## Background
An integrator of visitor attractions needs an animatronic tyrannosaur: a small figure that stands on two legs and moves on the spot. It goes into museums, shopping centres and covered parks. The integrator fits each one to a single customer's floor, barrier and scenery, and programs its show. The volume is 30 a year. The maker builds moving exhibition figures. Nobody there carves or laminates by hand, and the volume bears no press tools.

## Goals
- Seven movements: neck nods at least ±8°, head turns ±15°, jaw opens 25°, eyelids close fully, forearms swing 15°, tail sways ±12°, flanks breathe 20 mm where they move most.
- Neck, head and tail take 4 to 6 s a cycle, and the jaw at most 2 s.
- The hide shows no open gap in any pose.
- The show starts when a visitor comes within 6 m of the front. Sound comes from the figure's base.
- All drives can be serviced without cutting the hide. Visitors cannot open it by hand.

## Constraints
- In motion it stays inside 4.5 x 1.5 m of floor and below 2.2 m.
- It passes a doorway 1.0 m wide and 2.1 m high in one piece.
- Mass at most 170 kg. It is fixed with M12 floor anchors.
- The integrator's control cabinet gives 24 V DC and has seven drive outputs, each with one home input. The drives may be rated at 325 W in total. No mains in the figure.
- The cabinet's cables end in a 20-pin plug (36 mm panel hole) for motion and stop circuit, and in a 2-pin and a 3-pin plug (16 mm holes) for sound and sensor.
- A stop button mounts on the visitors' barrier, 1.1 m high and 2.5 m to the side of the centreline.
- A visitor may push or pull with 200 N on snout, jaw, arm, flank or tail. Nothing may break or stay bent.
- The mouth presses on a hand between the teeth with at most 50 N, and can be pulled open without power.
- The flesh is flame-retardant.

## Design

## What the visitor's hand asks for
The 200 N load sizes the skeleton, because the levers are long: 0.80 m from the head's yaw axis to the snout, 1.6 m from the tail's axis to its tip, and 0.51 m from the shoulder's axis to the left claws. The figure's own weight matters mostly at the neck. I estimate 106 to 122 N m there, to be confirmed by weighing.

## Standing on two legs
A post under the belly would be stiffer but would spoil the figure. The legs carry it instead, each a mitred 48.3 x 3.6 pipe hidden in the flesh. Take the right leg as carrying everything: about 100 kg acts 0.3 m ahead of its ankle and 200 N pulls down at the snout, 1.9 m ahead. That is 294 + 380 = 674 N m on 5,260 mm³, or 128 MPa in S235.

Each leg has a flange with four M12 screws at foot and hip. The base is a 1,500 x 800 frame of 50 mm tube, narrow enough for the door. A sideways push of 200 N at the raised snout, 1.74 m up, makes 348 N m. The weight resists with 510 N m when the figure is straight (130 kg x 0.4 m), but with less when head and tail swing to one side. So the base has four anchor lugs with 14 mm holes.

## Turning motors into animal movement
- **Air cylinders** need a compressor, and the cabinet gives only 24 V.
- **Gearmotors straight on the joints** must reverse, need position sensing and can run into their stops. The 25 N m neck motor would also face up to 122 N m.
- **Cranks with rods** let each motor turn one way only. The crank length sets the travel, and a park switch gives the home signal. The worm gear holds the pose, so there are no brakes.

I take the cranks. Given torque is motor torque x rocker / crank at mid swing. The needs are estimates, without the pull of the hide.

| Axis | Crank / rocker, mm | Swing | Motor | Needed, N m | Given, N m | Bearings |
|---|---|---|---|---|---|---|
| Neck | 35.5 / 200 | ±10.2° | 90 W, 12 rpm | 75 | 141 | two pillow blocks, 25 shaft |
| Head yaw | 41.5 / 120 | ±20.2° | 60 W, 12 rpm | 8 | 46 | two flange units, 20 shaft |
| Jaw | 27 / 100 | 31° | 50 W, 35 rpm | 9 | 18.5 | two 6001 |
| Eyelids | 12.7 / 19 | 84° | 5 W, 60 rpm | to be tested | 0.42 | two bushes, 6 shaft |
| Forearms | 18 / 100 | 21° | 30 W, 20 rpm | 7 | 28 | two flange units, 15 shaft |
| Tail | 31.5 / 120 | ±15.2° | 60 W, 12 rpm | 3 | 61 | two flange units, 20 shaft |
| Breathing | 18 / 480 | 4.3° | 30 W, 20 rpm | to be tested | 133 | bushed shoulder screws |

Two springs balance the neck. Without them, 122 N m against 141 leaves little for the hide. By estimate they pull 86 to 197 N each, 280 mm behind the pivot, and so carry 47 to 109 N m. At most 122 − 47 = 75 N m is left for the motor.

## A mouth that cannot bite
A jaw fixed to its rocker would press with 18.5 N m / 0.339 m = 55 N at the rearmost tooth, and with twice that at the motor's peak. So the rocker is loose on the jaw's axis and only pushes the jaw open. A spring draws the jaw up after it.

With the mouth shut the spring gives 180 N x 61 mm = 11 N m, against about 9 N m of jaw weight. The worst case is a jaw held at its 32° stop while the rocker has closed. The spring then gives 323 N x 50 mm = 16 N m. The jaw's weight takes part of it, so less than 48 N is left at that tooth. This leaves out the initial tension of the close-wound spring and the pull of the stretched throat gaiter. Both must be worked out before the spring is ordered, and the spring made weaker if they bring the tooth above 50 N. The stop takes any harder pull by a visitor, so the jaw's gearbox then holds only the spring's 16 N m. The teeth are soft rubber.

## A tail with three sections and one motor
A rigid 1.6 m tail would swing like a plank, and driven joints would need more than seven outputs. Two passive knuckles, 520 and 1,000 mm behind the tail's axis, trail on centring springs and stop at ±8°. With everything at its stops the tip reaches 520 sin 15° + 480 sin 23° + 600 sin 31° = 631 mm sideways, which fits the 1.5 m strip.

## Flesh that stops short of the joints
One thick skin over everything would fight the motors. The foam therefore ends before each axis, and ten gaiters, 2.5 mm thick and folded except on the flanks, span the gaps. At the rump, 28° of swing from the rest pose at about 150 mm from the axis lengthens one side by 73 mm. The gap is 250 mm in the middle, but only about 216 mm on that side at rest, so that is 34 % before the folds help. The gaiters are polyurethane rubber because it takes the foam's contact glue.

Carved foam would be lighter, but nobody here carves. Moulded foam weighs about 150 kg/m³. Fifteen hoops on neck, body and tail and three arches in the head carry it there and keep it off the cranks.

## What each family is made of

| Pieces | Material | Process and what it asks |
|---|---|---|
| Base, legs, torso truss | S235 tube and pipe | sawn, MIG welded; straight lengths and mitres |
| Neck, skull, jaw, arm and tail members | mostly S355 | sawn or bent, welded |
| Hoops | S355 bar 8 x 6 on the body, S235 6 x 6 elsewhere | bent; arcs to one side, butt welded |
| Levers, cranks, motor and lifting plates | S235 and S355 | laser cut; tapped and reamed holes finished in jigs |
| Shafts | C45; forearms 42CrMo4 | sawn, faced, ground |
| Springs | spring steel | close wound, a hook at each end |
| Flesh | foam | moulded, painted |
| Palate and mouth webs | foam | laser cut |
| Gaiters | soft rubber | cast through stretch fabric |
| Teeth | rubber | cast, one strip a jaw |
| Claws, eyes, lids, rims | tinted resin | printed |

The arm shaft needs the tougher steel. A sideways 200 N at the left claws puts 102 N m on 15 mm, or 309 MPa. At the 5 mm pin hole only 144 mm³ is left, which could see up to 710 MPa if the hub took no share. Quenched and tempered bar of this size yields at 750 to 900 MPa, depending on the standard, so it must be ordered with 900.

Gearmotors, bearing units, rod ends, screws, loudspeaker, sensor and sockets are bought.

## Leads through moving joints
The harness climbs inside the left leg, hangs in a gland at the top and ends at a junction board in the pelvis with one fuse for each motor. Leads run in slack bows past the neck and yaw axes and are tied on both sides of them. The sensor's lead runs inside the base tubes, drawn through by a wire laid in before welding.

## Building it and getting back in
1. Weld and wire the base. Weld the torso.
2. Fit board, neck, forearm shaft, ribs, the neck's ring of foam, skull and tail, with the drives, then tie the leads. The forearm drive goes in as one unit, because its crank faces the neck's.
3. Glue on the torso flesh, bolt on the legs and set the figure on its base.
4. Add the remaining flesh, gaiters, eyes and arms, and screw on the hatches.

Back, chest and belly hatches, with two M6 screws each, open to the board, the lifting plates and the torso's drives. The eyelid drive is reached through the mouth once the palate is unscrewed.

## Check against the brief

| Target | Verdict |
|---|---|
| Swings | met, as in the table; the flank's foot moves about 25 mm; the lids span 89° and cover the eye's 78° opening |
| Cycle times | met by rated speed: 5 s; jaw 1.7 s |
| No gaps | closed by design; gaiter stretch, estimated at up to 45 % on the flanks, to be tested |
| Start at 6 m, sound | sensor rated 7 m, to be tested on site; loudspeaker on the base |
| Service without cutting | **missed** for the head-yaw and jaw motors, where a seam is slit and reglued; the other five are reached through hatches or palate, and taking them out that way is to be tested |
| Closed to visitors | met; the covers need a key |
| Floor and height in motion | met: 3.97 x 1.27 m, 1.92 m high |
| Doorway | met: 0.81 m wide and about 1.73 m high in the rest pose |
| 170 kg | estimate 130 kg, perhaps 150 with the dense foam; to be weighed |
| Floor anchors | met: four 14 mm holes |
| 24 V, 325 W, no mains | met: 325 W |
| Cabinet plugs | met: one 20-pin, one 2-pin and one 3-pin socket |
| Stop button | met: 5 m lead, of which 0.3 m down, 2.5 m across and 1.1 m up take 3.9 m |
| 200 N, skeleton | 218 MPa at the top of the left arm tube, 152 in the tail tip tube, 178 in the skull's crown bar before the head's weight, up to 240 in the jaw's push bar, about 165 estimated in the body's hoops, all against 355 in S355; proof load to be tested |
| 200 N, flesh | not shown: the foam hands sit on 25 mm of tube, and the tail's last 0.30 m has no steel in it; both need a longer tube or a core, still to be drawn |
| 200 N, gearboxes | **missed**: head 160 / 46 = 3.5 times rated torque, neck 1.7 before the head's weight, tail 5.2, forearms 3.7, and an open jaw pushed shut from below 6.6; only the flanks' holds, with 200 N x 0.37 m = 74 of 133 N m |
| Mouth | less than 48 N by calculation, but without initial tension and gaiter; opens without power; to be tested |
| Flame-retardant | a flame-retardant foam is to be ordered; painted flesh and gaiters to be tested |

The cranks are rigid, without slip clutches, so the figure must stand behind its barrier. The brief allows the visitor's hand all the same, so the neck, head, tail, forearm and jaw drives each need a slip clutch between motor shaft and crank, and a home signal taken from the crank. Still to be worked out are a clutch for the 8 mm between motor plate and crank, or more room there, and its slip torque, which must lie above the need and below the gearbox's rating: on the neck between 13 and 25 N m. The motor shafts must be checked for the rod's pull at the end of the swing, where no clutch slips. The model that follows lacks these clutches and signals, the longer tubes or cores for hands and tail tip, and the screwed hem and web named below, and all of them hold up its release.

On slings or forks under the base so tall a figure can tip. It therefore hangs from two 8 mm plates welded to the spine rails, about 0.4 m above the centre of gravity. I estimate that centre 170 mm ahead of the hip flanges. Each plate has three 14 mm holes for a shackle, 40 mm apart, and a first lift must show which of them hangs the figure level. One plate could carry 150 kg alone: 1,472 N on 144 mm² is 10 MPa. The back hatch reaches forward over the plates to the next hoop, and so is 350 mm long instead of the 220 that the board needs.

For the head-yaw and jaw motors, a hem of the gaiter between neck and chest and the web at the back of the mouth must be held by screws instead of glue. Still to be worked out is what the screws hold in, since neither foam nor soft rubber keeps a thread. Whether the motors come out there is to be tested. The trailing tail may move only about ±2°, since knuckle friction takes roughly half of what the sway gives. That is to be tested.

design.py (build123d, millimetres) builds the pieces and their assembly, and ends with product, the parts list, where each made piece names the folder of its shop programs. Its other words: bodies: what moves as one, the first standing still; joins: how the copies of a body hold; joints: a tree, each at 0 in the pose drawn; stops: copies that meet at the end of a range; loops: pins that close a linkage; springs: their two ends; cables: drawn only; order: each copy with the way it comes from, and how far; show: about six seconds of the product at work; slings: cloth or cord fast to two bodies; yearly: how many are made in a year; spec: the ratings, loads, sizes and flows of such a product; drives: what moves each axis; tools: tool points with their payload. Part 1 of 4:

FILE: design.py
"""Animatronic tyrannosaur: a welded steel skeleton with seven crank drives under foam flesh and an elastic hide. It faces -y; +x is its left."""
import math
import random
from collections import defaultdict
from contextlib import contextmanager
from functools import cache
from itertools import pairwise

from build123d import *
from build123d.topology import SkipClean


def sin(degrees):
    return math.sin(math.radians(degrees))


def cos(degrees):
    return math.cos(math.radians(degrees))


def heading(a, b):
    return math.degrees(math.atan2(b[1] - a[1], b[0] - a[0]))


def spot(frame, x=0, y=0, z=0):
    return list((frame * Pos(x, y, z)).position)


def way(frame, x=0, y=0, z=1):
    return list((frame * Pos(x, y, z)).position - frame.position)


# ---------------------------------------------------------------- axes and pose

PITCH_Y, PITCH_Z = -780, 1280
YAW_Y, YAW_Z, YAW_LEAN = -1130, 1420, 20
SKULL_LIFT = 12  # the mouth line rises this much against the square to the yaw axis
JAW_Y, JAW_Z = -210, 40  # in the head's frame
EYE_X, EYE_Y, EYE_Z, EYE_R = 102, -400, 216, 26
ARM_X, ARM_Y, ARM_Z = 210, -795, 1100
TAIL_Y, TAIL_Z = 400, 1110
KNUCKLES = (520, 1000)  # the trailing joints, behind the tail's axis
LEG_X, HIP_Y, HIP_Z = 224, -60, 1180
PITCH_POSE, YAW_POSE, TAIL_POSE = 8, -18, 13  # as drawn, from the middle of each swing

PITCH = Pos(0, PITCH_Y, PITCH_Z)
YAW = Pos(0, YAW_Y, YAW_Z) * Rot(YAW_LEAN, 0, 0)
HEAD = YAW * Rot(0, 0, YAW_POSE) * Rot(-SKULL_LIFT, 0, 0)
TAIL = Pos(0, TAIL_Y, TAIL_Z) * Rot(0, 0, TAIL_POSE)
COLLAR = YAW * Pos(0, 103, -43) * Rot(-32, 0, 0)  # the ring of flesh in the middle of the neck


# ---------------------------------------------------------------- materials, and the list of pieces

HIDE, GREY_HIDE, MOUTH = ("foam", "#b8722f paint"), ("foam", "#85808a paint"), ("foam", "#5c1a1e paint")
SKIN, IVORY = ("rubber", "#b8722f plastic"), ("rubber", "#e4d6b4 plastic")  # Shore A 10 on stretch fabric, and Shore A 40: a tooth bends aside under a finger
HORN, AMBER, LID = ("resin", "#a7a5ab plastic"), ("resin", "#2c1a0a plastic"), ("resin", "#4a2a18 plastic")
WELDED, PLATED = ("mild steel S235", "dark grey paint"), ("mild steel S235", "zinc steel")
LOADED, CRANK = ("structural steel S355", WELDED[1]), ("structural steel S355", PLATED[1])  # for 200 N of a visitor's hand on snout, jaw, arm, flank or tail
SHAFT, TOUGH_SHAFT = ("steel C45", "blackened steel"), ("alloy steel 42CrMo4", "blackened steel")  # the second from bar that is sold quenched and tempered
SPRING, LAMINATE = ("spring steel", "spring steel"), ("FR4", "green plastic")
PIECES = {}


def listed(function, **entry):
    PIECES[function.__name__.removeprefix("make_").replace("_", " ").capitalize()] = entry
    return cache(function)


def made(stuff):
    return lambda function: listed(function, folder=function.__name__.removeprefix("make_"), material=stuff[0], finish=stuff[1])


def bought(what, **more):
    return lambda function: listed(function, bought=what, **more)


# ---------------------------------------------------------------- the sculpture

# Skull and jaw as tables of offsets in the head's frame: y, z of the middle line, then (x, z) round to the lip.
SKULL = [
    (-110, 282, (46, 284), (98, 281), (122, 255), (132, 217), (143, 183), (159, 159), (176, 142), (182, 126), (171, 113)),
    (-200, 300, (61, 305), (125, 311), (153, 287), (152, 240), (145, 197), (163, 163), (190, 141), (198, 121), (184, 106)),
    (-270, 308, (66, 314), (132, 322), (151, 296), (138, 247), (135, 201), (166, 164), (190, 141), (198, 119), (184, 103)),
    (-330, 310, (70, 313), (135, 326), (153, 296), (146, 252), (155, 209), (165, 167), (184, 131), (194, 100), (182, 80)),
    (-385, 309, (66, 312), (132, 327), (150, 300), (114, 259), (114, 199), (163, 163), (177, 116), (191, 77), (179, 54)),
    (-432, 300, (53, 303), (111, 306), (130, 285), (98, 250), (101, 184), (151, 146), (164, 106), (177, 60), (164, 38)),
    (-488, 289, (44, 287), (90, 272), (113, 245), (87, 213), (93, 171), (132, 147), (145, 105), (157, 60), (144, 40)),
    (-548, 279, (36, 275), (73, 254), (99, 223), (80, 196), (83, 175), (109, 153), (121, 113), (130, 70), (119, 49)),
    (-612, 274, (32, 270), (61, 249), (89, 222), (77, 199), (93, 183), (109, 148), (120, 98), (127, 43), (119, 20)),
    (-675, 269, (28, 262), (54, 242), (80, 215), (75, 193), (91, 175), (106, 139), (117, 90), (124, 34), (116, 11)),
    (-735, 246, (24, 241), (46, 227), (63, 203), (71, 180), (79, 158), (93, 125), (105, 84), (111, 39), (104, 18)),
    (-785, 208, (18, 206), (34, 197), (48, 183), (58, 162), (66, 142), (74, 115), (82, 84), (85, 50), (80, 30)),
    (-818, 156, (11, 155), (22, 150), (31, 141), (38, 129), (44, 115), (49, 98), (52, 80), (53, 58), (48, 42)),
    (-835, 70, (1, 70), (2, 69), (2.5, 67), (3, 64), (3.5, 61), (4, 58), (4, 55), (4, 52), (3.5, 49)),
]
JAW = [
    (-110, -162, (66, -149), (122, -112), (159, -56), (172, 10), (172, 70), (171, 113)),
    (-160, -177, (87, -173), (150, -133), (185, -49), (189, 22), (198, 73), (177, 108)),
    (-215, -170, (89, -167), (150, -135), (183, -56), (190, 21), (200, 69), (184, 103)),
    (-320, -157, (81, -154), (139, -128), (169, -65), (179, -6), (188, 31), (177, 53)),
    (-420, -143, (72, -140), (124, -119), (150, -67), (162, -18), (170, 6), (158, 25)),
    (-500, -130, (63, -128), (108, -111), (131, -65), (141, -14), (148, 12), (137, 30)),
    (-560, -121, (54, -119), (93, -103), (111, -63), (111, -17), (109, 5), (99, 21)),
    (-625, -112, (45, -110), (78, -96), (94, -65), (95, -33), (95, -14), (89, -2)),
    (-705, -105, (40, -103), (70, -90), (85, -64), (87, -37), (87, -20), (81, -9)),
    (-765, -95, (32, -93), (58, -82), (72, -60), (76, -37), (76, -20), (69, -9)),
    (-802, -71, (20, -69), (36, -61), (46, -47), (51, -31), (52, -17), (46, -7)),
    (-820, -24, (1, -24), (2, -22), (3, -19), (3.5, -15), (3.5, -11), (3, -7)),
]
JOWL_Y, JOWL_Z, JOWL_RAKE, CHEEK_Y = -215, 100, 0.35, -560  # the jaw's sections lean forward below the lip, most at the corner of the mouth
# Rows: y and z of one edge, y and z of the opposite edge, x of the middle, half width, taper toward the first edge in per cent.
TRUNK = [
    *((*spot(COLLAR, 0, y, top)[1:], *spot(COLLAR, 0, y, foot)[1:], 0, half, 0) for y, top, foot, half in ((-22, 146, -220, 164), (22, 136, -230, 162))), (-815, 1508, -935, 1052, 0, 163, 6),
    (-700, 1525, -720, 893, 0, 198, 5), (-520, 1551, -520, 795, 0, 222, 8), (-330, 1532, -330, 744, 0, 226, 10),
    (-150, 1510, -150, 742, 0, 216, 6), (30, 1480, 30, 790, 0, 202, 0), (230, 1420, 230, 872, 0, 182, 6),
    (400, 1363, 400, 930, 0, 164, 8), (600, 1307, 600, 974, 0, 137, 4), (850, 1262, 850, 998, 0, 107, 2),
    (1250, 1204, 1250, 1014, 0, 75, 0), (1600, 1144, 1600, 1019, 0, 48, 0), (1880, 1086, 1880, 1020, 0, 27, 0),
    (1980, 1058, 1980, 1024, 0, 15, 0), (2000, 1046, 2000, 1032, 0, 6, 0),
]
RIGHT_LEG = [
    (-70, 1432, 90, 1420, 50, 26, 0), (-150, 1390, 170, 1374, 128, 76, 0), (-220, 1290, 232, 1266, 176, 98, 0), (-262, 1120, 218, 1080, 206, 108, 10),
    (-292, 960, 135, 900, 218, 106, 15), (-326, 845, 10, 785, 224, 90, 20), (-332, 775, -12, 720, 224, 90, 20), (-278, 640, 18, 630, 224, 96, 10),
    (-188, 500, 46, 510, 224, 79, 0), (-124, 400, 72, 410, 224, 76, 0), (-110, 330, 62, 330, 224, 79, 0), (-118, 280, 42, 280, 224, 76, 0),
]
LEFT_LEG = [
    (-70, 1432, 90, 1420, 50, 26, 0), (-150, 1386, 172, 1370, 134, 80, 0), (-218, 1284, 244, 1260, 186, 108, 0), (-236, 1100, 259, 1075, 220, 130, 10),
    (-200, 900, 232, 900, 232, 128, 15), (-140, 737, 190, 765, 230, 102, 20), (-84, 640, 205, 695, 228, 96, 20), (66, 520, 305, 635, 226, 100, 10),
    (228, 420, 405, 530, 224, 84, 0), (330, 362, 505, 432, 224, 77, 0), (364, 322, 542, 346, 224, 78, 0), (362, 280, 522, 280, 224, 76, 0),
]
SHOULDER = [(-790, 1234, -755, 1234, 174, 14, 0), (-826, 1220, -728, 1220, 190, 48, 0), (-870, 1160, -708, 1160, 203, 60, 0), (-886, 1080, -704, 1080, ARM_X, 58, 0)]
CUFF = (-870, 1015, -722, 1015, ARM_X, 52, 0)
RIGHT_ARM = [CUFF, (-868, 978, -742, 912, 210, 47, 0), (-888, 968, -820, 862, 210, 50, 0), (-940, 988, -948, 896, 211, 47, 0), (-1006, 1024, -1032, 950, 210, 39, 0)]
LEFT_ARM = [CUFF, (-872, 955, -758, 895, 208, 45, 0), (-894, 936, -838, 840, 208, 47, 0), (-950, 944, -950, 850, 209, 45, 0), (-1015, 950, -1028, 872, 210, 39, 0)]
# Hand, from the wrist; foot and toes, from the leg column's foot.
WRIST = (0, 37, 0, -37, 0, 37, 0)
LONG_FINGER = [WRIST, (-42, 37, -36, -40, 3, 42, 0), (-84, 21, -62, -38, 14, 32, 0), (-116, -10, -86, -45, 21, 24, 0), (-142, -52, -110, -68, 24, 18, 0)]
SHORT_FINGER = [(-20, 20, -20, -24, -6, 20, 0), (-62, 27, -56, -25, -28, 24, 0), (-92, 14, -74, -27, -41, 21, 0), (-116, -8, -92, -32, -47, 17, 0)]
FOOT = [  # z, reach and half width of the toes, front, half width and back of the instep
    (0, 292, 47, 120, 107, 107), (18, 289, 46, 120, 106, 105), (40, 277, 42, 119, 103, 102), (62, 245, 38, 116, 98, 96),
    (88, 192, 36, 110, 91, 89), (120, 146, 34, 100, 84, 85), (170, 104, 32, 84, 77, 85), (230, 56, 28, 68, 76, 92),
]
DEW_TOE = [(-8, 345, 8, 345, 166, 8, 0), (-17, 305, 17, 305, 142, 16, 0), (-19, 270, 19, 270, 133, 19, 0), (-16, 236, 16, 236, 129, 16, 0)]
FINGER_CLAW = [(0, 16, 0, -16, 0, 15, 0), (-24, 11, -19, -14, 0, 11, 0), (-46, -3, -38, -16, 0, 6, 0), (-58, -19, -56, -21, 0, 1.5, 0)]
TOE_CLAW = [(0, 37, 0, -13, 0, 23, 15), (-28, 29, -24, -12, 0, 18, 15), (-52, 11, -46, -12, 0, 10, 10), (-67, -8, -64, -12, 0, 2, 0)]
TOE_SPREAD, TOE_END = (-27, 0, 27), 262

# Relief, alike on both sides. Strokes: half width, height, then the points of their line.
SKULL_FORMS = [
    (36, 9, (37, -772, 206), (41, -795, 179)),  # nostril's rim
    (13, -27, (40, -783, 193), (42, -791, 182)),  # nostril
    (22, 6, (103, -525, 234), (84, -615, 230), (72, -701, 214), (58, -760, 188), (58, -790, 150)),  # nasal ridge
    (17, -11, (83, -500, 196), (79, -600, 198), (76, -690, 192), (73, -739, 174)),  # hollow before the eye
    (12, 9, (103, -442, 196), (116, -416, 180), (130, -384, 184), (138, -364, 206)),  # lower lid
    (26, -7, (96, -446, 226), (106, -414, 254), (124, -372, 250)),  # depth of the socket
    (24, 8, (154, -345, 189), (157, -406, 158), (145, -444, 149), (130, -491, 148)),  # rim of the socket
    (30, 5, (22, -620, 272), (22, -690, 260)),  # nasal boss
]
SKULL_LINES = [
    (7, -5, (156, -335, 215), (160, -372, 178), (148, -410, 166), (128, -448, 165), (104, -478, 170)),  # bag under the eye
    (7, -5, (140, -225, 202), (168, -293, 163), (174, -370, 142), (166, -410, 136)),
    (7, -4, (176, -385, 116), (162, -443, 110), (142, -496, 113), (125, -517, 142)),
    (8, -6, (71, -739, 172), (70, -770, 148), (74, -785, 110)),
]
# Scales and knobs: the middle and the radius of each.
BROW_KNOBS = [(138, -390, 318, 36), (147, -338, 311, 26), (147, -293, 309, 24), (149, -250, 303, 23), (153, -210, 286, 23), (152, -188, 246, 21), (145, -190, 208, 19)]
UPPER_LIP = [
    (21, -831, 68, 23), (56, -815, 62, 23), (80, -791, 51, 22), (98, -762, 42, 22), (111, -731, 34, 21), (119, -697, 29, 21), (124, -662, 28, 21), (126, -630, 34, 20),
    (127, -600, 48, 20), (128, -570, 62, 19), (133, -540, 70, 19), (147, -508, 66, 22), (164, -472, 62, 24), (179, -428, 63, 26), (190, -385, 80, 25), (193, -340, 100, 26),
    (196, -292, 118, 26), (197, -243, 126, 25), (196, -195, 127, 24), (190, -148, 128, 24),
]
LOWER_LIP = [
    (17, -816, -23, 19), (47, -804, -24, 19), (67, -780, -25, 19), (80, -750, -26, 19), (86, -716, -25, 19), (90, -682, -23, 19), (93, -648, -20, 19), (96, -614, -14, 19),
    (102, -582, -3, 19), (115, -550, 6, 20), (138, -520, 10, 23), (158, -480, 6, 25), (170, -435, 3, 25), (181, -390, 11, 25), (188, -346, 26, 25), (194, -302, 43, 25),
    (198, -258, 60, 25), (200, -212, 69, 24), (199, -166, 66, 24),
]
JAW_FORMS = [(24, -9, (188, -240, 12), (171, -364, -50), (143, -428, -101)), (70, 7, (186, -190, -50), (165, -300, -105))]
TRUNK_FORMS = [
    (85, 34, (135, -670, 1420), (172, -740, 1300), (185, -785, 1170)),  # shoulder blade
    (75, 16, (176, -750, 1290), (182, -790, 1200)),  # point of the shoulder
    (70, 30, (165, -860, 1140), (105, -880, 1065)),  # breast
    (42, -12, (110, -850, 1445), (158, -868, 1310), (150, -905, 1190)),  # hollow before the shoulder
    (60, -9, (190, -590, 1350), (212, -640, 1150)),  # and behind it
    (30, 6, (0, -1060, 1590), (0, -850, 1508), (0, -520, 1551), (0, 30, 1480), (0, 600, 1307), (0, 1250, 1204)),  # backbone
    *((34, 5, (178, y, 1360), (222, y - 10, 1170), (196, y - 50, 960)) for y in (-500, -420, -340)),  # ribs
]
RIGHT_LEG_FORMS = [(55, 12, (228, -328, 825), (228, -332, 790)), (45, -9, (285, 60, 1220), (318, -10, 1020), (308, -120, 850)), (26, -7, (292, -20, 560), (290, 15, 400))]
LEFT_LEG_FORMS = [(55, 12, (232, -128, 705), (230, -104, 665)), (45, -9, (300, 70, 1220), (350, 70, 1000), (335, 70, 820)), (26, -7, (300, 330, 530), (290, 450, 410))]
# Hide: the cell's sizes, its lean about x, half width and depth of the grooves between the cells.
FACE_HIDE = ((38, 38, 52), 0, 6.5, 3.4)
JAW_HIDE = ((170, 40, 170), -40, 9, 4.2)
BODY_HIDE = ((210, 62, 280), 6, 11, 3.8)
LEG_HIDE = ((190, 190, 60), -8, 10, 3)
THIGH_HIDE, THIGH_LINE = ((260, 260, 64), 52, 11, 3), 800  # it crosses the leg's wrinkles above this height
KNEE_RINGS = ((32, 58, 84), 10, 4)  # radii, half width and depth
ARM_HIDE = ((130, 130, 38), -34, 8, 2.6)
SCUTES = ((300, 300, 28), -55, 8, 2.6)
BROW_LINE, MUZZLE, SOCKET = 195, -520, 85  # the face is smooth above the first and behind the second, and so far round the eye
FINE, COARSE = 1.25, 2  # flatness of the head, and of the rest


def glide(rows, steps):
    """A smooth curve through rows of numbers, with steps[k] points from row k to the next."""
    spans = [max(abs(v - u) for u, v in zip(a, b)) for a, b in pairwise(rows)]
    rates = [[(v - u) / h for u, v in zip(a, b)] for (a, b), h in zip(pairwise(rows), spans)]
    slopes = [rates[0], *([(p * k + q * h) / (h + k) for p, q in zip(a, b)] for (a, b), (h, k) in zip(pairwise(rates), pairwise(spans))), rates[-1]]
    out = []
    for k, (count, h) in enumerate(zip(steps, spans)):
        for t in (i / count for i in range(count)):
            out.append([(1 + 2 * t) * (1 - t) ** 2 * a + t * (1 - t) ** 2 * h * p + t * t * (3 - 2 * t) * b + t * t * (t - 1) * h * q
                        for a, b, p, q in zip(rows[k], rows[k + 1], slopes[k], slopes[k + 1])])
    return [*out, list(rows[-1])]


def spaced(rows, pitch):
    """The same, with a point about every pitch."""
    return glide(rows, [max(1, round(max(abs(v - u) for u, v in zip(a, b)) / pitch)) for a, b in pairwise(rows)])


def offset_net(table, pitch, steps):
    """Sections from lip to lip, as lists of points."""
    net = []
    for y, middle, *rest in spaced([(y, z, *(v for point in points for v in point)) for y, z, *points in table], pitch):
        half = list(zip(rest[::2], rest[1::2]))
        net.append([(x, y, z) for x, z in glide([*((-x, z) for x, z in half[::-1]), (0, middle), *half], steps[::-1] + steps)])
    return net


def row_net(rows, pitch, count):
    """Egg-shaped sections, as lists of points."""
    turns = [(sin(a), cos(a)) for a in (360 * k / count for k in range(count))]
    return [[(x + half * s * (1 - taper / 100 * c), (y0 + y1 + (y0 - y1) * c) / 2, (z0 + z1 + (z0 - z1) * c) / 2) for s, c in turns]
            for y0, z0, y1, z1, x, half, taper in spaced(rows, pitch)]


def bell(t):
    return (1 - t * t) ** 2 if t < 1 else 0


def ramp(t):
    return min(max(t, 0), 1)


def strokes(table):
    """Relief of ridges and creases."""
    def off_line(p, a, b):
        t = min(max(sum((w - u) * (v - u) for u, v, w in zip(a, b, p)) / math.dist(a, b) ** 2, 0), 1)
        return math.dist(p, [u + t * (v - u) for u, v in zip(a, b)])
    reach = [width + max(math.dist(line[0], q) for q in line) for width, _, *line in table]
    return lambda p: sum(height * bell(min(off_line(p, a, b) for a, b in pairwise(line)) / width)
                         for (width, height, *line), far in zip(table, reach) if math.dist(p, line[0]) < far)


def hide(cell, lean, width, depth):
    """Relief of cracked hide: grooves between scattered cells, which become wrinkles where the cells are long."""
    @cache
    def seed(*index):
        scatter = random.Random(str(index))
        return [i + scatter.uniform(0.1, 0.9) for i in index]

    @cache
    def around(i, j, k):
        return [seed(i + a, j + b, k + c) for a in (-1, 0, 1) for b in (-1, 0, 1) for c in (-1, 0, 1)]

    def height(p):
        q = (p[0] / cell[0], (p[1] * cos(lean) + p[2] * sin(lean)) / cell[1], (p[2] * cos(lean) - p[1] * sin(lean)) / cell[2])
        (near, a), *others = sorted((math.dist(q, s), s) for s in around(*map(math.floor, q)))[:4]
        border = min((far * far - near * near) / (2 * math.hypot(*((v - u) / c for u, v, c in zip(a, b, cell)))) for far, b in others)
        return -depth * bell(border / width)
    return height


def scaly(rows, ground):
    """Relief of domed scales, as (table, height), with another relief between them."""
    def height(p):
        (t, high), (next_t, _) = sorted((math.dist(p, s[:3]) / s[3], high) for table, high in rows for s in table)[:2]
        return (high + 4) * bell(t * t) * min(1, 2.5 * (next_t - t)) - 4 if t < 1 else ground(p) + (-4 - ground(p)) * bell(4 * (t - 1))
    return height


def carve(net, relief, closed=True, flat=0):
    """The sections, moved outward by the relief, which fades out at the ends and at the lips. Closed sections stay flat, and so many of the open ones."""
    count, last = len(net[0]), len(net) - 1

    @cache
    def across(i):
        *n, far = facing(*net[i][::count // 3][:3])
        return [c * (sum(u * v for u, v in zip(n, net[i + 1][0])) - far) for c in n]

    def normal(i, j):
        u = across(i) if closed or i < flat else [b - a for a, b in zip(net[i - 1][j], net[i + 1][j])]
        v = [b - a for a, b in zip(net[i][j - 1], net[i][(j + 1) % count])]
        n = (u[1] * v[2] - u[2] * v[1], u[2] * v[0] - u[0] * v[2], u[0] * v[1] - u[1] * v[0])
        return [c / math.hypot(*n) for c in n]

    outward = math.copysign(1, normal(last // 2, max(range(1, count - 1), key=lambda j: net[last // 2][j][0]))[0])
    out = [list(section) for section in net]
    for i in range(1, last):
        for j in range(count) if closed else range(1, count - 1):
            x, y, z = net[i][j]
            fade = min(1, i / 3, (last - i) / 3) * (1 if closed else min(1, j / 2, (count - 1 - j) / 2))
            lift = outward * fade * relief((abs(x), y, z))
            out[i][j] = tuple(c + lift * n for c, n in zip(net[i][j], normal(i, j)))
    return out


def skull_net():
    net = carve(offset_net(SKULL, 4, [7, 9, 8, 7, 7, 9, 11, 13, 7]), strokes(SKULL_FORMS), False)
    lines, cracks = strokes(SKULL_LINES), hide(*FACE_HIDE)
    scales = scaly([(BROW_KNOBS, 8), (UPPER_LIP, 5)], lambda p: cracks(p) * ramp(min(max(BROW_LINE - p[2], MUZZLE - p[1]), math.dist(p, (EYE_X, EYE_Y, EYE_Z)) - SOCKET) / 40))
    return carve(net, lambda p: lines(p) + scales(p), False)


def smooth_jaw():
    def rake(y):
        return JOWL_RAKE * ramp(min((y - JAW[0][0]) / (JOWL_Y - JAW[0][0]), (y - CHEEK_Y) / (JOWL_Y - CHEEK_Y)))
    return [[(x, y + rake(y) * (z - JOWL_Z), z) for x, y, z in section] for section in offset_net(JAW, 5, [4, 7, 12, 11, 7, 6])]


@cache
def jaw_nets():
    """The throat behind the corner of the mouth, and the jaw before it. Under the chin the hide is smooth."""
    net, wrinkles = smooth_jaw(), hide(*JAW_HIDE)
    jowl = min(range(len(net)), key=lambda i: abs(net[i][0][1] - JOWL_Y))
    for relief in (strokes(JAW_FORMS), scaly([(LOWER_LIP, 3.5)], lambda p: wrinkles(p) * ramp((p[0] - 65) / 70))):
        net = carve(net, relief, False, 2 * jowl)
    return net[:jowl + 1], net[jowl:]


def foot_net(turns):
    """Level sections of the instep, from which the three toes swell, at these angles from straight ahead."""
    def reach(a, toe, width, front, half, back):
        middle, long = (front - back) / 2, (front + back) / 2
        u, v = (sin(a) / half) ** 2 + (cos(a) / long) ** 2, middle * cos(a) / long ** 2
        instep = (v + math.sqrt(v * v + u * (1 - (middle / long) ** 2))) / u
        toes = [((cos(a - t) / toe) ** 3 + abs(sin(a - t) / width) ** 3) ** (-1 / 3) for t in TOE_SPREAD if cos(a - t) > 0]
        return sum(r ** 24 for r in (instep, *toes)) ** (1 / 24)
    net = [[((r := reach(a, *sizes)) * sin(a), -r * cos(a), z) for a in turns] for z, *sizes in spaced(FOOT, 7)]
    scutes = hide(*SCUTES)
    return carve(net, lambda p: scutes(p) * min(max(-p[1] / 60, 0.4), 1), False)


def middle_of(section):
    return [sum(c) / len(section) for c in zip(*section)]


@cache
def whole_trunk(wrinkled):
    """Neck, body and tail, lying straight: each section after the y of its middle."""
    smooth, grooves = row_net(TRUNK, 7 if wrinkled else 20, 72), hide(*BODY_HIDE)
    net = carve(smooth, strokes(TRUNK_FORMS))
    if wrinkled:
        net = carve(net, lambda p: grooves(p) * min(1, (TRUNK[-1][0] - p[1]) / 600))
    return [(middle_of(plain)[1], section) for plain, section in zip(smooth, net)]


def trunk_net(start, end, every=1, half=False, wrinkled=True):
    """Its sections between two values of y, or their left halves."""
    trunk = whole_trunk(wrinkled)
    first, last = (min(range(len(trunk)), key=lambda i: abs(trunk[i][0] - y)) for y in (start, end))
    net = [section[::every] for _, section in trunk[first:last + 1]]
    return [[(round(x, 6), y, z) for x, y, z in section[:len(section) // 2 + 1]] for section in net] if half else net


def neck_net(count=26):
    """From the collar to the back of the head, which is turned as drawn."""
    collar = [tuple(spot(YAW.inverse(), *p)) for p in whole_trunk(True)[0][1]]
    crown, throat = offset_net(SKULL[:2], 100, [3, 3, 2, 2, 2, 1, 1, 1, 1])[0], offset_net(JAW[:2], 100, [4, 4, 4, 3, 3, 2])[0]
    head = [spot(Rot(-SKULL_LIFT, 0, 0), *p) for p in (*crown[len(crown) // 2:], *throat[-2:0:-1], *crown[:len(crown) // 2])]
    net = []
    for t in (k / count for k in range(count, -1, -1)):
        net.insert(0, [tuple(spot(YAW * Rot(0, 0, YAW_POSE * t), *(u + (v - u) * t for u, v in zip(a, b)))) for a, b in zip(collar, head)])
        head = [middle_of([head[j - 1], *[p] * 4, head[(j + 1) % len(head)]]) for j, p in enumerate(head)]  # the skull's ridges die away
    return net


def swung(net):
    """The sections with the rump turned to follow the tail."""
    def turn(x, y, z):
        a = TAIL_POSE * (y - net[0][0][1]) / (net[-1][0][1] - net[0][0][1])
        return x * cos(a) - (y - TAIL_Y) * sin(a), TAIL_Y + x * sin(a) + (y - TAIL_Y) * cos(a), z
    return [[turn(*p) for p in section] for section in net]


def pleated(net, folds, least, most, toward=0):
    """The sections with wandering folds, which are deepest on the side that has to lengthen: so many degrees round from their first point."""
    out = [net[0]]
    for i, section in enumerate(net[1:-1], 1):
        t, middle, ring = i / (len(net) - 1), middle_of(section), []
        for j, p in enumerate(section):
            a = 360 * j / len(section)
            depth = (least + (most - least) * cos((a - toward) / 2) ** 2) * ramp(2 * folds * min(t, 1 - t))
            sink = depth * (abs(sin(180 * folds * t + 40 * sin(180 * t) * sin(3 * a + 400 * t))) ** 3 - 0.3)
            ring.append(tuple(c + (m - c) * sink / math.dist(p, middle) for c, m in zip(p, middle)))
        out.append(ring)
    return [*out, net[-1]]


def facing(a, b, c):
    """The unit normal of a flat, and its distance from the origin."""
    (ux, uy, uz), (vx, vy, vz) = ([q - p for p, q in zip(a, corner)] for corner in (b, c))
    x, y, z = uy * vz - uz * vy, uz * vx - ux * vz, ux * vy - uy * vx
    size = math.hypot(x, y, z) or 1
    return x / size, y / size, z / size, (x * a[0] + y * a[1] + z * a[2]) / size


def thinned(triangles, rim, flatness):
    """Fewer and larger flats where the hide is even: a corner joins a neighbour that lies this near to all of its flats."""
    fans, planes = defaultdict(dict), defaultdict(set)

    def lay(a, b, c):
        fans[a][b], fans[b][c], fans[c][a] = c, a, b

    for triangle in triangles:
        lay(*triangle)
        plane = facing(*triangle)
        for corner in triangle:
            planes[corner].add(plane)
    for limit in (flatness / 4, flatness / 2, flatness):
        for p in [p for p in fans if p not in rim]:
            for stray, q in sorted((max(abs(x * q[0] + y * q[1] + z * q[2] - far) for x, y, z, far in planes[p]), q) for q in fans[p]):
                sides = [side for side in fans[p].items() if q not in side]
                if stray < limit and len(fans[p].keys() & fans[q].keys()) == 2 and all(math.dist(facing(p, *side)[:3], facing(q, *side)[:3]) < 0.5 for side in sides):
                    for neighbour in fans.pop(p):
                        del fans[neighbour][p]
                    for side in sides:
                        lay(q, *side)
                    planes[q] |= planes[p]
                    break
    return [(a, b, c) for a, fan in fans.items() for b, c in fan.items() if a < min(b, c)]


def flats(net, flatness, closed=True):
    """The surface through the sections."""
    # The wrinkled hide is a net of small flats
    def at(i, j):
        return net[min(max(i, 0), len(net) - 1)][j % len(net[0])]

    def bow(i, j, slant):
        return math.hypot(*(a - b - c + d for a, b, c, d in zip(*(at(i + k, j + slant * k) for k in range(-1, 3)))))

    out = []
    for i in range(len(net) - 1):
        for j in range(len(net[0]) - (not closed)):
            p, q, r, s = at(i, j), at(i, j + 1), at(i + 1, j + 1), at(i + 1, j)
            out += [(p, q, r), (p, r, s)] if bow(i, j, 1) < bow(i, j + 1, -1) else [(p, q, s), (q, r, s)]  # each mesh folds along the wrinkle
    return thinned(out, {*net[0], *net[-1], *(section[j] for section in net for j in (0, -1))}, flatness) if flatness else out


def faceted(faces):
    return Solid(Shell([Face(Wire.make_polygon(corners)) for corners in faces]))


def flesh(net, flatness=0):
    """The solid through the sections; open sections are shut from lip to lip."""
    seam = [section[0] for section in net] + [section[-1] for section in net[::-1]]
    half = not any(x for x, _, _ in seam)
    return faceted([net[0], net[-1], *[seam] * half, *flats(net, flatness, not half)])


def turned_in(section):
    middle = middle_of(section)
    return [tuple(c + (m - c) * HEM / math.dist(p, middle) for c, m in zip(p, middle)) for p in section]


class Gaiter:
    """A thin skin through the sections, with a hem turned in at each end."""

    def __init__(self, net, closed=True, hem=turned_in):
        rows, self.net, self.span = [hem(net[0]), *net, hem(net[-1])], net, flats(net, COARSE, closed)
        self.outside = flats(rows[:2], 0, closed) + self.span + flats(rows[-2:], 0, closed)
        count, self.normal = len(net[0]), {}
        for i, section in enumerate(rows):
            for j, p in enumerate(section):
                along = rows[max(i - 1, 0)][j], rows[min(i + 1, len(rows) - 1)][j]
                around = (section[j - 1], section[(j + 1) % count]) if closed else (section[max(j - 1, 0)], section[min(j + 1, count - 1)])
                self.normal[p] = facing((0, 0, 0), *([(c - u) / (math.dist(p, a) or 1) + (v - c) / (math.dist(p, b) or 1) for u, c, v in zip(a, p, b)] for a, b in (along, around)))
        self.inward = -math.copysign(1, self.normal[max(net[len(net) // 2])][0])

    def under(self, points, depth):
        return [tuple(c + self.inward * depth * n for c, n in zip(p, self.normal[p])) for p in points]

    def skin(self):
        sides = {side for a, b, c in self.outside for side in ((a, b), (b, c), (c, a))}
        rims = [(b, a, *self.under((a, b), GAITER)) for a, b in sorted(sides) if (b, a) not in sides]
        return hollowed(faceted([*self.outside, *(self.under(flat[::-1], GAITER) for flat in self.outside), *(flat for p, q, r, s in rims for flat in ((p, q, r), (p, r, s)))]))


# ---------------------------------------------------------------- flesh

# The hide is unbroken. At each axis the foam stops short, and a folded gaiter of soft rubber on stretch fabric, glued to the foam by both hems, spans the gap
GAITER, HEM = 2.5, 14
*COLLAR_ENDS, CHEST_EDGE = ((row[0] + row[2]) / 2 for row in TRUNK[:3])
TORSO = (CHEST_EDGE, 350)
TAIL_SLEEVES = [(600, 850), (1010, 1330), (1475, TRUNK[-1][0])]  # from and to y, with the tail straight
FLANK, FLANK_PAD, FLANK_GAP = (-435, 1190), (80, 170), 44  # the pad that breathes: its middle and half sizes, and the width of the gaiter round it
# The rooms in the flesh, as ovals: y, bottom, top, half width
TORSO_ROOM = [(-950, 1150, 1484, 124), (-860, 1030, 1476, 126), (-790, 980, 1478, 138), (-700, 915, 1488, 170), (-570, 843, 1508, 181), (-300, 770, 1480, 194),
              (-170, 770, 1468, 189), (50, 833, 1440, 173), (170, 879, 1399, 162), (290, 922, 1356, 149), (400, 958, 1318, 138)]
NECK_ROOM = [(y, -196, 112, 134) for y in (-30, 0, 30)]
TAIL_ROOM = [(60, -140, 194, 132), (250, -108, 158, 109), (345, -98, 143, 97), (434, -91, 130, 87), (520, -85, 117, 79), (650, -79, 99, 69), (780, -75, 82, 60),
             (914, -72, 61, 49), (1000, -70, 47, 43), (1100, -68, 30, 36), (1250, -68, 4, 25), (1420, -68, -30, 12)]
SKULL_ROOM = [(-100, 256, 98), (-230, 260, 108), (-330, 262, 106), (-400, 262, 78), (-470, 260, 66), (-508, 257, 64), (-660, 232, 56), (-698, 216, 54), (-735, 190, 46), (-760, 150, 24)]  # y, top, half width
HATCH_WIDTH, HATCHES = 170, {"Back": (5, 7, 1), "Chest": (4, 5, -1), "Belly": (6, 7, -1)}  # each spans from one oval to another, above or below
HATCH_TAB, HATCH_LUG, HATCH_SCREW, HATCH_HOLE = (70, 30), (25, 20), 15, 12
OVAL_END = 60  # half the angle of an oval's end arcs
PALATE = (-425, 100, -690, 82)  # a horseshoe: y and half width at its heel, y and radius of its nose
PALATE_Z, PALATE_T, PALATE_LUGS = 56, 10, {1: 40, -1: 200}  # along the lip rod's left and right leg
JAW_TROUGH = (-380, 108, -700, 50)
TONGUE_Z, TONGUE_T = -50, 14
TONGUE = [(-384, -30, -384, -48, 0, 50, 0), (-430, 2, -430, -84, 0, 66, 0), (-520, 6, -520, -88, 0, 60, 0), (-620, -8, -620, -74, 0, 48, 0), (-700, -18, -700, -64, 0, 34, 0), (-732, -38, -732, -46, 0, 8, 0)]
WEB_T, GULLET_TOP = 8, 150
ARMPIT, SHOULDER_ROOM = 5, 22
ARM_TUBE, ARM_WALL, ARM_BEND, HAND_PEG = 20, 2, 45, 25
WRISTS = {-1: (-1075, 1015, 24), 1: (-1075, 922, 10)}  # right and left: y, z, rise of the forearm
SOLE = 50
LEG_PIPE, PIPE_TOP, HIP_ROOM_X = (48.3, 3.6), 40, LEG_X - 9
LEG_LINES = {-1: [(-160, 760), (-50, 370)], 1: [(60, 680), (430, 390)]}  # knee and ankle of the right and left leg column
THIGH_ROOM = {-1: (-45, 1020, 150, 60, 278), 1: (5, 1035, 160, 60, 300)}  # y, z, radius, from and to x
FLANGE, FLANGE_R, FLANGE_BOLTS, FLANGE_T, PAD_T, HIP_T = 140, 20, 100, 10, 15, 12
FOOT_GUSSET = (44, 70, 5)
TOE_OUT = 6
# Teeth: diameter and length of each size; x, y and size of those of one side.
TOOTH = {"Long": (14, 58), "Middle": (12, 44), "Short": (9, 28), "Small": (9, 20)}
GUM_DEPTH, GUM_RIM, GUM_SUNK = 16, 1.5, 2  # the strip that carries them lies in a groove of the gum
TOOTH_FORM = [(0, 1), (0.3, 0.94), (0.6, 0.72), (0.85, 0.44), (1, 0.18)]  # share of the length and of the diameter
UPPER_TEETH = [(10, -817, "Middle"), (31, -810, "Middle"), (54, -797, "Middle"), (74, -776, "Long"), (86, -754, "Long"), (93, -730, "Middle"), (99, -703, "Long"),
               (102, -676, "Long"), (105, -650, "Middle"), (107, -626, "Middle"), (107, -604, "Middle"), (108, -585, "Short"), (109, -567, "Small"), (111, -549, "Small")]
LOWER_TEETH = [(x, y, "Small") for x, y in ((8, -801), (24, -796), (39, -787), (51, -773), (60, -756), (65, -737), (68, -715), (71, -692), (74, -668), (77, -644), (80, -620), (83, -596))]
LID_GAP, LID_T, LID_SPAN, LID_TRAVEL = 1, 2, (39, 128), 82
EYE_PEG, EYE_PEG_END = (12, -12, 6.2), 7  # the hole for the eye's peg: from the eye's axis in y and z, diameter, and depth past the middle
GAZE, EYE_OPENING, EYE_FOLDS, RIM_T, RIM_SKIRT = 57, 32, (37, 50, 63), 2, 14  # the pupil from the lids' axis, then the rim's opening and folds from the pupil, in degrees
RIM_R = EYE_R + 2 * LID_GAP + LID_T + RIM_T
EYE_FORK, EYE_SHAFT, LID_HUB, LID_SEAT = 46, 6, 48.5, 20


def oval_arcs(low, high, half):
    """An oval of four arcs: the height of its middle, and the radii of its ends and of its sides."""
    tall = (high - low) / 2
    apart = (tall - half) / (sin(OVAL_END) + cos(OVAL_END) - 1)
    return (low + high) / 2, tall - apart * cos(OVAL_END), tall + apart * (1 - cos(OVAL_END))


def oval(y, low, high, half):
    middle, end, side = oval_arcs(low, high, half)
    quarter = [(end * sin(a), high - middle - end * (1 - cos(a))) for a in range(0, OVAL_END, 10)] + [(half - side * (1 - sin(a)), side * cos(a)) for a in range(OVAL_END, 90, 6)]
    left = [*quarter, (half, 0), *((x, -z) for x, z in quarter[:0:-1])]
    return [(way * x, y, middle + way * z) for way in (1, -1) for x, z in left]


def arch(y, top, half, foot):
    return [(half, y, foot), *((half * cos(a), y, top - half + half * sin(a)) for a in range(0, 181, 12)), (-half, y, foot)]


def horseshoe(heel, half, nose, radius, z):
    """Two straights that run from the heel into a round nose."""
    a = heading((0, nose), (half, heel)) - math.degrees(math.acos(radius / math.hypot(half, heel - nose)))
    x, y = radius * cos(a), nose + radius * sin(a)
    return [Edge.make_line((half, heel, z), (x, y, z)), Edge.make_three_point_arc((x, y, z), (0, nose - radius, z), (-x, y, z)), Edge.make_line((-x, y, z), (-half, heel, z))]


def shut(edges):
    return Wire([*edges, Edge.make_line(edges[-1] @ 1, edges[0] @ 0)])


@cache
def ovals(*rows):
    return flesh([oval(*row) for row in rows])


def room(table):
    return ovals(*table)


def block(xs, ys, zs):
    return Solid.make_box(*(high - low for low, high in (xs, ys, zs)), Plane((xs[0], ys[0], zs[0])))


def cross_bore(y, z, radius, x0, x1):
    return Solid.make_cylinder(radius, x1 - x0, Plane((x0, y, z), x_dir=(0, 0, -1), z_dir=(1, 0, 0)))


def channel(line, width, x0, x1):
    """A groove along a line that lies in the plane x = 0."""
    return Pos(x0, 0, 0) * Solid.extrude(Face(line.offset_2d(width / 2)), (x1 - x0, 0, 0))


def tip(rows, side):
    """The frame of a finger's or toe's last section."""
    y0, z0, y1, z1, x, *_ = rows[-1]
    return Pos(side * x, (y0 + y1) / 2, (z0 + z1) / 2) * Rot(heading((y1, z1), (y0, z0)) - 90, 0, 0)


def other_hand(part):
    return part.mirror(Plane.YZ)


def hollowed(body, *rooms, within=None):
    """What is left of a sculpted body when these rooms are taken out of it."""
    with SkipClean(), BuildPart() as skin:
        add(body & within if within else body.cut(*rooms) if rooms else body, clean=False)
    return skin.part


def tooth_row(teeth):
    return [*((-x, y, size) for x, y, size in teeth[::-1]), *teeth]


def gum_height(table, y):
    return min(spaced([(row[0], row[-1][1]) for row in table], 2), key=lambda gum: abs(gum[0] - y))[1]


def gum_strip(table, teeth, way, sunk=GUM_SUNK, grow=0):
    """A ribbon along the row of teeth, from so far inside the gum to the floor of its groove, which lies above (1) or below (-1)."""
    row = [(Vector(x, y), TOOTH[size][0] / 2 + GUM_RIM) for x, y, size in tooth_row(teeth)]
    ends = [(p + (p - q).normalized() * (half + grow), half) for (p, half), (q, _) in (row[:2], row[:-3:-1])]
    row, net = [ends[0], ends[0], *row, ends[1], ends[1]], []
    for (before, _), (p, half), (after, _) in zip(row, row[1:], row[2:]):
        out = (after - before).normalized().cross(Vector(0, 0, 1))
        corners = [(p + out * side * (half + grow - depth / GUM_DEPTH), depth) for side, depth in ((1, sunk), (1, GUM_DEPTH), (-1, GUM_DEPTH), (-1, sunk))]
        net.append([(q.X, q.Y, gum_height(table, q.Y) + way * depth) for q, depth in corners])
    return flesh(net)


def skull_room(grow=0):
    return flesh([arch(y, top + grow, half + grow, 0) for y, top, half in SKULL_ROOM])


def gullet_room(grow=0):
    return block((-JAW_TROUGH[1] - 5 - grow, JAW_TROUGH[1] + 5 + grow), (PALATE[0] - grow, SKULL_ROOM[0][0] + 5), (0, GULLET_TOP + 6 + grow))


def palate_room(grow=0):
    heel, half, nose, radius = PALATE
    return Solid.extrude(Face(shut(horseshoe(heel, half + grow, nose, radius + grow, 0))), (0, 0, PALATE_Z + PALATE_T + grow))


@made(HIDE)
def make_head_skin():
    return hollowed(flesh(skull_net(), FINE), cross_bore(EYE_Y, EYE_Z, RIM_R, -200, 200), gum_strip(SKULL, UPPER_TEETH, 1, -8), skull_room(), gullet_room(), palate_room())


def jaw_room(grow=0):
    heel, half, nose, radius = JAW_TROUGH
    with BuildPart() as trough:
        extrude(Face(shut(horseshoe(heel, half + grow, nose, radius + grow, -150))), 300, dir=(0, 0, 1))
        add(block((-half - grow, half + grow), (heel, 0), (-150, 150)))
        with BuildSketch(Plane.YZ):
            Polygon(*((y, z - grow) for y, z in ((-800, -76), (-400, -112), (-330, -124), (-170, -124), (-100, -90), (0, -90), (0, 200), (-800, 200))), align=None)
        extrude(amount=200, both=True, mode=Mode.INTERSECT)
    return trough.part


@made(HIDE)
def make_jaw_skin():
    return hollowed(flesh(jaw_nets()[1], FINE), gum_strip(JAW, LOWER_TEETH, -1, -8), jaw_room())


def palate_fixings():
    """On the inside of the lip rod, looking down."""
    (heel, half, *_), turn = LIP_ROD, horseshoe_moves(*LIP_ROD)[1][0] / 2
    return [Pos(side * half, heel, PALATE_Z + PALATE_T) * Rot(0, 0, side * (turn - 90)) * frame((-side * WIRE / 2, -along, 0), DOWN, (-side, 0, 0)) for side, along in PALATE_LUGS.items()]


@made(MOUTH)
def make_palate():
    with BuildPart() as palate:
        extrude(Face(shut(horseshoe(*PALATE, 0))), PALATE_T, dir=(0, 0, 1))
        with Locations([tuple(spot(at, HATCH_SCREW)[:2]) for at in palate_fixings()]):
            Hole(HATCH_HOLE / 2)
    return palate.part


@made(MOUTH)
def make_tongue():
    with BuildPart() as tongue:
        add(flesh(row_net(TONGUE, 20, 26)))
        split(bisect_by=Plane.XY.offset(TONGUE_Z + 1))
        extrude(Face(shut(horseshoe(*JAW_TROUGH, TONGUE_Z))), TONGUE_T, dir=(0, 0, 1))
    return tongue.part


@made(HIDE)
def make_neck_skin():
    return hollowed(flesh(trunk_net(*COLLAR_ENDS), COARSE), COLLAR * room(NECK_ROOM))


def flank_loop(out, count=96):
    return [(FLANK[0] + (FLANK_PAD[0] + out) * sin(a), FLANK[1] + (FLANK_PAD[1] + out) * cos(a)) for a in (360 * (k + 0.5) / count for k in range(count))]


def flank_cut(out):
    return flesh([[(x, y, z) for y, z in flank_loop(out)] for x in (60, 300)])


def flank_net():
    rows, forms, grooves = spaced(TRUNK[3:7], 2), strokes(TRUNK_FORMS), hide(*BODY_HIDE)

    def on_flank(y, z):
        _, top, _, foot, _, half, taper = min(rows, key=lambda row: abs(row[0] - y))
        c = (2 * z - top - foot) / (top - foot)
        p = (half * math.sqrt(1 - c * c) * (1 - taper / 100 * c), y, z)
        return p[0] + forms(p) + grooves(p), y, z
    return [[on_flank(*point) for point in flank_loop(FLANK_GAP * k / 6)] for k in range(7)]


@cache
def gaiter(name):
    """Each is moulded as the figure stands here. Once its folds are drawn out it stretches by a third at most, on the flanks by 45 %."""
    if name == "Throat":
        return Gaiter(pleated(jaw_nets()[0], 3, 0, 7, 180), closed=False)
    if name == "Flank":
        return Gaiter(flank_net(), hem=lambda section: [(x - HEM, y, z) for x, y, z in section])
    (root, middle, last), wrinkles = TAIL_SLEEVES, hide(*BODY_HIDE)
    return Gaiter({"Neck": lambda: pleated(carve(neck_net(), lambda p: wrinkles(p) / 2), 4, 2, 15, 270),
                   "Chest": lambda: pleated(trunk_net(COLLAR_ENDS[1], CHEST_EDGE), 4, 2, 12, 180),
                   "Arm": lambda: pleated(row_net([SHOULDER[-1], CUFF], 5, 32), 2, 5, 5),
                   "Rump": lambda: swung(pleated(trunk_net(TORSO[1], root[0], 2), 5, 1, 12, 270)),
                   "Tail": lambda: pleated(trunk_net(root[1], middle[0], 2), 4, 6, 6),
                   "Tip": lambda: pleated(trunk_net(middle[1], last[0], 3), 4, 5, 5)}[name]())


@made(SKIN)
def make_throat_gaiter():
    return gaiter("Throat").skin()


@made(SKIN)
def make_neck_gaiter():
    return gaiter("Neck").skin()


@made(SKIN)
def make_chest_gaiter():
    return gaiter("Chest").skin()


@made(SKIN)
def make_arm_gaiter():
    return gaiter("Arm").skin()


@made(SKIN)
def make_left_flank_gaiter():
    return gaiter("Flank").skin()


@made(SKIN)
def make_right_flank_gaiter():
    return other_hand(make_left_flank_gaiter())


@made(SKIN)
def make_rump_gaiter():
    return gaiter("Rump").skin()


@made(SKIN)
def make_tail_gaiter():
    return gaiter("Tail").skin()


@made(SKIN)
def make_tip_gaiter():
    return gaiter("Tip").skin()


def leg_line(side, above=PIPE_TOP):
    """The leg column's corners (y, z), from so far above the hip down to the foot flange."""
    knee, ankle = LEG_LINES[side]
    return [(HIP_Y + above * (HIP_Y - knee[0]) / (HIP_Z - knee[1]), HIP_Z + above), knee, ankle, (ankle[0], SOLE + PAD_T + FLANGE_T)]


def hip_window(x0, x1, grow=0):
    """Room for the hip flanges, and for the harness above them."""
    half = FLANGE / 2 + 3 + grow
    return block((x0, x1), (HIP_Y - half, HIP_Y + half), (HIP_Z - half, HIP_Z + half + 55))


def hatch_edges(name):
    """The middle (y, z) of the hoops under a hatch, from its first to its last."""
    first, last, up = HATCHES[name]
    return [(y, high if up > 0 else low) for y, low, high, _ in TORSO_ROOM[first:last + 1]]


def hatch_room(name, grow=0):
    (start, z), *_, (end, _) = hatch_edges(name)
    return block((-HATCH_WIDTH / 2 - grow, HATCH_WIDTH / 2 + grow), (start + 1 - grow, end - 1 + grow), (z - 150, z + 150))


@cache
def torso_flesh():
    return flesh(trunk_net(*TORSO, half=True), COARSE)


def hatch_fixings(name):
    """Against the hoop at each end, along the hatch's inside and looking outward."""
    ends, places = [Vector(0, y, z) for y, z in hatch_edges(name)], []
    for a, b in (ends[:2], ends[:-3:-1]):
        along = (b - a).normalized()
        out = Vector(0, -along.Z, along.Y) * math.copysign(1, along.Y * HATCHES[name][-1])
        to_face = HOOP_BAR / 2 / abs(along.Y) + max(depth * out.Y / along.Y for depth in (THIN, THIN + MEDIUM))
        to_edge = HOOP_BAR / 2 * abs(along.Y) + BODY_BAR * abs(along.Z)
        places.append(frame(a + along * min(to_face, to_edge), out, along))
    return places


def hatch_holes(name, grow=0):
    return [at * Solid.make_cylinder(HATCH_HOLE / 2 + grow, 80, Plane((HATCH_SCREW, 0, -10), x_dir=(1, 1, 0))) for at in hatch_fixings(name)]

def hatch(name):
    half = hollowed(torso_flesh(), within=hollowed(hatch_room(name), room(TORSO_ROOM)))
    with SkipClean():
        whole = half.fuse(other_hand(half))
    first, last, _ = HATCHES[name]
    grooves = [ovals(*((y + side, low - 1, high + 1, wide + 1) for side in (-4, 4))) for y, low, high, wide in TORSO_ROOM[first + 1:last]]  # over a hoop that it crosses
    return hollowed(whole, *hatch_holes(name), *grooves)


@made(HIDE)
def make_back_hatch():
    return hatch("Back")


@made(HIDE)
def make_chest_hatch():
    return hatch("Chest")


@made(HIDE)
def make_belly_hatch():
    return hatch("Belly")


def shoulder_room(grow=0):
    """Room for the arm's hub, and for its tube to swing."""
    half = SHOULDER_ROOM + grow
    return block((100, ARM_X + half), (ARM_Y - half, ARM_Y + half), (ARM_Z - half - 10, ARM_Z + half))


@made(HIDE)
def make_left_torso_skin():
    front, top, back, _, x, half, _ = SHOULDER[-1]
    armpit = flesh(row_net([(front - ARMPIT, z, back + ARMPIT, z, x, half + ARMPIT, 0) for z in (top, top - 200)], 200, 32))
    return hollowed(torso_flesh(), room(TORSO_ROOM), armpit, shoulder_room(), flank_cut(FLANK_GAP), hip_window(60, 300), *map(hatch_room, HATCHES),
                    *(leg_groove(side, 300, LEG_X - LEG_PIPE[0] / 2 - 2 + side / 2, side / 2) for side in SIDES))


@made(HIDE)
def make_right_torso_skin():
    return other_hand(make_left_torso_skin())


@made(HIDE)
def make_left_flank():
    return hollowed(torso_flesh(), within=hollowed(flank_cut(0), room(TORSO_ROOM)))


@made(HIDE)
def make_right_flank():
    return other_hand(make_left_flank())


@cache
def smooth_chest():
    return flesh(trunk_net(CHEST_EDGE - 60, -620, half=True, wrinkled=False), FINE)


@made(HIDE)
def make_left_shoulder():
    return hollowed(flesh(carve(row_net(SHOULDER, 5, 32), hide(*ARM_HIDE)), FINE), smooth_chest(), shoulder_room())


@made(HIDE)
def make_right_shoulder():
    return other_hand(make_left_shoulder())


def tail_skin(k):
    """One of the three sleeves, in the tail's frame."""
    net = [[(x, y - TAIL_Y, z - TAIL_Z) for x, y, z in section] for section in trunk_net(*TAIL_SLEEVES[k], (2, 2, 3)[k])]
    return hollowed(flesh(net, (COARSE, COARSE, FINE)[k]), room(TAIL_ROOM))


@made(HIDE)
def make_tail_root_skin():
    return tail_skin(0)


@made(HIDE)
def make_tail_middle_skin():
    return tail_skin(1)


@made(HIDE)
def make_tail_tip_skin():
    return tail_skin(2)


@cache
def smooth_flank():
    return flesh(trunk_net(-400, 330, half=True, wrinkled=False), FINE)


@cache
def leg_flesh(side):
    """A leg from thigh to ankle, shaped on the left side, where it lies against the body."""
    rows, forms = (LEFT_LEG, LEFT_LEG_FORMS) if side > 0 else (RIGHT_LEG, RIGHT_LEG_FORMS)
    level, slanted, knee, (radii, width, depth) = hide(*LEG_HIDE), hide(*THIGH_HIDE), forms[0][-1], KNEE_RINGS

    def wrinkles(p):
        off = math.dist(p, knee)
        return min(ramp(off / radii[-1]) ** 4 * min(level(p), slanted(p) * ramp((p[2] - THIGH_LINE) / 60)), *(-depth * bell(abs(off - r) / width) for r in radii))
    return hollowed(flesh(carve(carve(row_net(rows, 7, 72), strokes(forms)), wrinkles), COARSE), smooth_flank())


def leg_groove(side, x1, x0=60, grow=0):
    points = leg_line(side, FLANGE / 2 + 20)
    return channel(Wire.make_polygon([(0, y, z) for y, z in points], close=False), LEG_PIPE[0] + 6 + 2 * grow, x0, x1)


def leg_skin(side):
    """It goes on from outside, over the column."""
    return hollowed(leg_flesh(side), leg_groove(side, LEG_X + LEG_PIPE[0] / 2), hip_window(60, HIP_ROOM_X), cross_bore(*THIGH_ROOM[side]))


def leg_inlay(side):
    """The strip that closes the column's groove, with the dew toe."""
    strip = hollowed(leg_flesh(side), within=leg_groove(side, LEG_X - LEG_PIPE[0] / 2) & block((0, 400), (-500, 800), (0, 800)))
    with SkipClean(), BuildPart() as inlay:
        add([strip, Pos(0, LEG_LINES[side][1][0], SOLE) * flesh(row_net(DEW_TOE, 12, 16))], clean=False)
    return inlay.part


@made(HIDE)
def make_left_leg_skin():
    return leg_skin(1)


@made(HIDE)
def make_right_leg_skin():
    return other_hand(leg_skin(-1))


@made(HIDE)
def make_left_leg_inlay():
    return leg_inlay(1)


@made(HIDE)
def make_right_leg_inlay():
    return other_hand(leg_inlay(-1))


def foot_room(grow=0):
    """Room for pad, flange, bolt heads, gussets and column."""
    with BuildPart() as pocket:
        up = (Align.CENTER, Align.CENTER, Align.MIN)
        Cylinder(92 + grow, PAD_T + FLANGE_T + 16 + grow, align=up)
        Cone(80 + grow, 28 + grow, PAD_T + FLANGE_T + FOOT_GUSSET[1] + 30 + grow, align=up)
        Cylinder(LEG_PIPE[0] / 2 + 0.05 + grow, 300, align=up)
    return Rot(0, 0, 45) * pocket.part


@made(GREY_HIDE)
def make_foot():
    return hollowed(flesh(foot_net([*range(-90, -48, 6), *range(-48, 49, 2), *range(54, 91, 6)]), COARSE), foot_room(),
                    *(Rot(0, 0, a) * block((-55, 55), (-TOE_END - 60, -TOE_END), (-10, 100)) for a in TOE_SPREAD))


@made(GREY_HIDE)
def make_heel():
    return hollowed(flesh(foot_net(range(90, 271, 10)), COARSE), foot_room())


def wrist(side):
    y, z, rise = WRISTS[side]
    return Pos(side * ARM_X, y, z) * Rot(-rise, 0, 0)


def arm_points(side, top):
    """Shoulder, elbow and end of the arm's tube."""
    y, z, rise = WRISTS[side]
    return [(0, ARM_Y, top), (0, ARM_Y, z - (ARM_Y - y) * sin(rise) / cos(rise)), (0, *spot(wrist(side), y=-HAND_PEG)[1:])]


def arm_line(side):
    with BuildLine() as line:
        FilletPolyline(*arm_points(side, ARM_Z), radius=ARM_BEND)
    return line.wire()


@cache
def arm_flesh(side):
    last = (*spot(wrist(side), z=WRIST[1])[1:], *spot(wrist(side), z=WRIST[3])[1:], ARM_X, *WRIST[5:])
    return hollowed(flesh(carve(row_net([*(LEFT_ARM if side > 0 else RIGHT_ARM), last], 5, 32), hide(*ARM_HIDE)), COARSE))


def arm_room(side, grow=0):
    return channel(arm_line(side), ARM_TUBE + 2 + 2 * grow, 100, ARM_X + ARM_TUBE / 2 + grow)


def arm_skin(side):
    return hollowed(arm_flesh(side), arm_room(side))


def arm_inlay(side):
    return hollowed(arm_flesh(side), within=channel(arm_line(side), ARM_TUBE + 2, 100, ARM_X - ARM_TUBE / 2))


@made(HIDE)
def make_left_arm_skin():
    return arm_skin(1)


@made(HIDE)
def make_right_arm_skin():
    return other_hand(arm_skin(-1))


@made(HIDE)
def make_left_arm_inlay():
    return arm_inlay(1)


@made(HIDE)
def make_right_arm_inlay():
    return other_hand(arm_inlay(-1))


@made(GREY_HIDE)
def make_left_hand():
    fingers = [flesh(carve(row_net(rows, 5.5, 20), hide(*SCUTES)), FINE) for rows in (LONG_FINGER, SHORT_FINGER)]
    return hollowed(fingers[0].fuse(fingers[1]), Solid.make_cylinder(ARM_TUBE / 2 + 0.05, HAND_PEG, Plane.XZ))


@made(GREY_HIDE)
def make_right_hand():
    return other_hand(make_left_hand())


def claw(rows):
    return hollowed(flesh(row_net(rows, 7, 20)))


@made(HORN)
def make_finger_claw():
    return claw(FINGER_CLAW)


@made(HORN)
def make_toe_claw():
    return claw(TOE_CLAW)


@cache
def tooth(d, length):
    """A crown whose front curves back to the point; its root reaches into the strip."""
    rings = [(-GUM_DEPTH / 2, d + 0.2), *((share * length, girth * d) for share, girth in TOOTH_FORM)]
    return Solid.make_loft([Wire.make_circle(across / 2, Plane((0, 0.4 * (d - across), -down))) for down, across in rings])


def teeth_strip(table, teeth, way):
    """All teeth of one jaw are one soft moulding; the lower ones lean outward."""
    with SkipClean(), BuildPart() as strip:
        add(gum_strip(table, teeth, way), clean=False)
        add([Pos(x, y, gum_height(table, y)) * (Rot(0, 0, -math.copysign(65, x)) * Rot(0, 180, 0) if way < 0 else Location()) * tooth(*TOOTH[size]) for x, y, size in tooth_row(teeth)], clean=False)
    return strip.part


@made(IVORY)
def make_upper_teeth():
    return teeth_strip(SKULL, UPPER_TEETH, 1)


@made(IVORY)
def make_lower_teeth():
    return teeth_strip(JAW, LOWER_TEETH, -1)


@made(AMBER)
def make_left_eye():
    y, z, d = EYE_PEG
    with BuildPart() as eye:
        Sphere(EYE_R, rotation=(0, 0, 60))
        with Locations(Rot(0, 0, -GAZE) * Pos(EYE_R + 13, 0, 0)):
            Sphere(16, mode=Mode.SUBTRACT)  # the pupil is a hollow, so that the eye seems to follow the visitor
        add(cross_bore(y, z, d / 2, -EYE_R, EYE_PEG_END), mode=Mode.SUBTRACT)
    return eye.part


@made(AMBER)
def make_right_eye():
    return other_hand(make_left_eye())
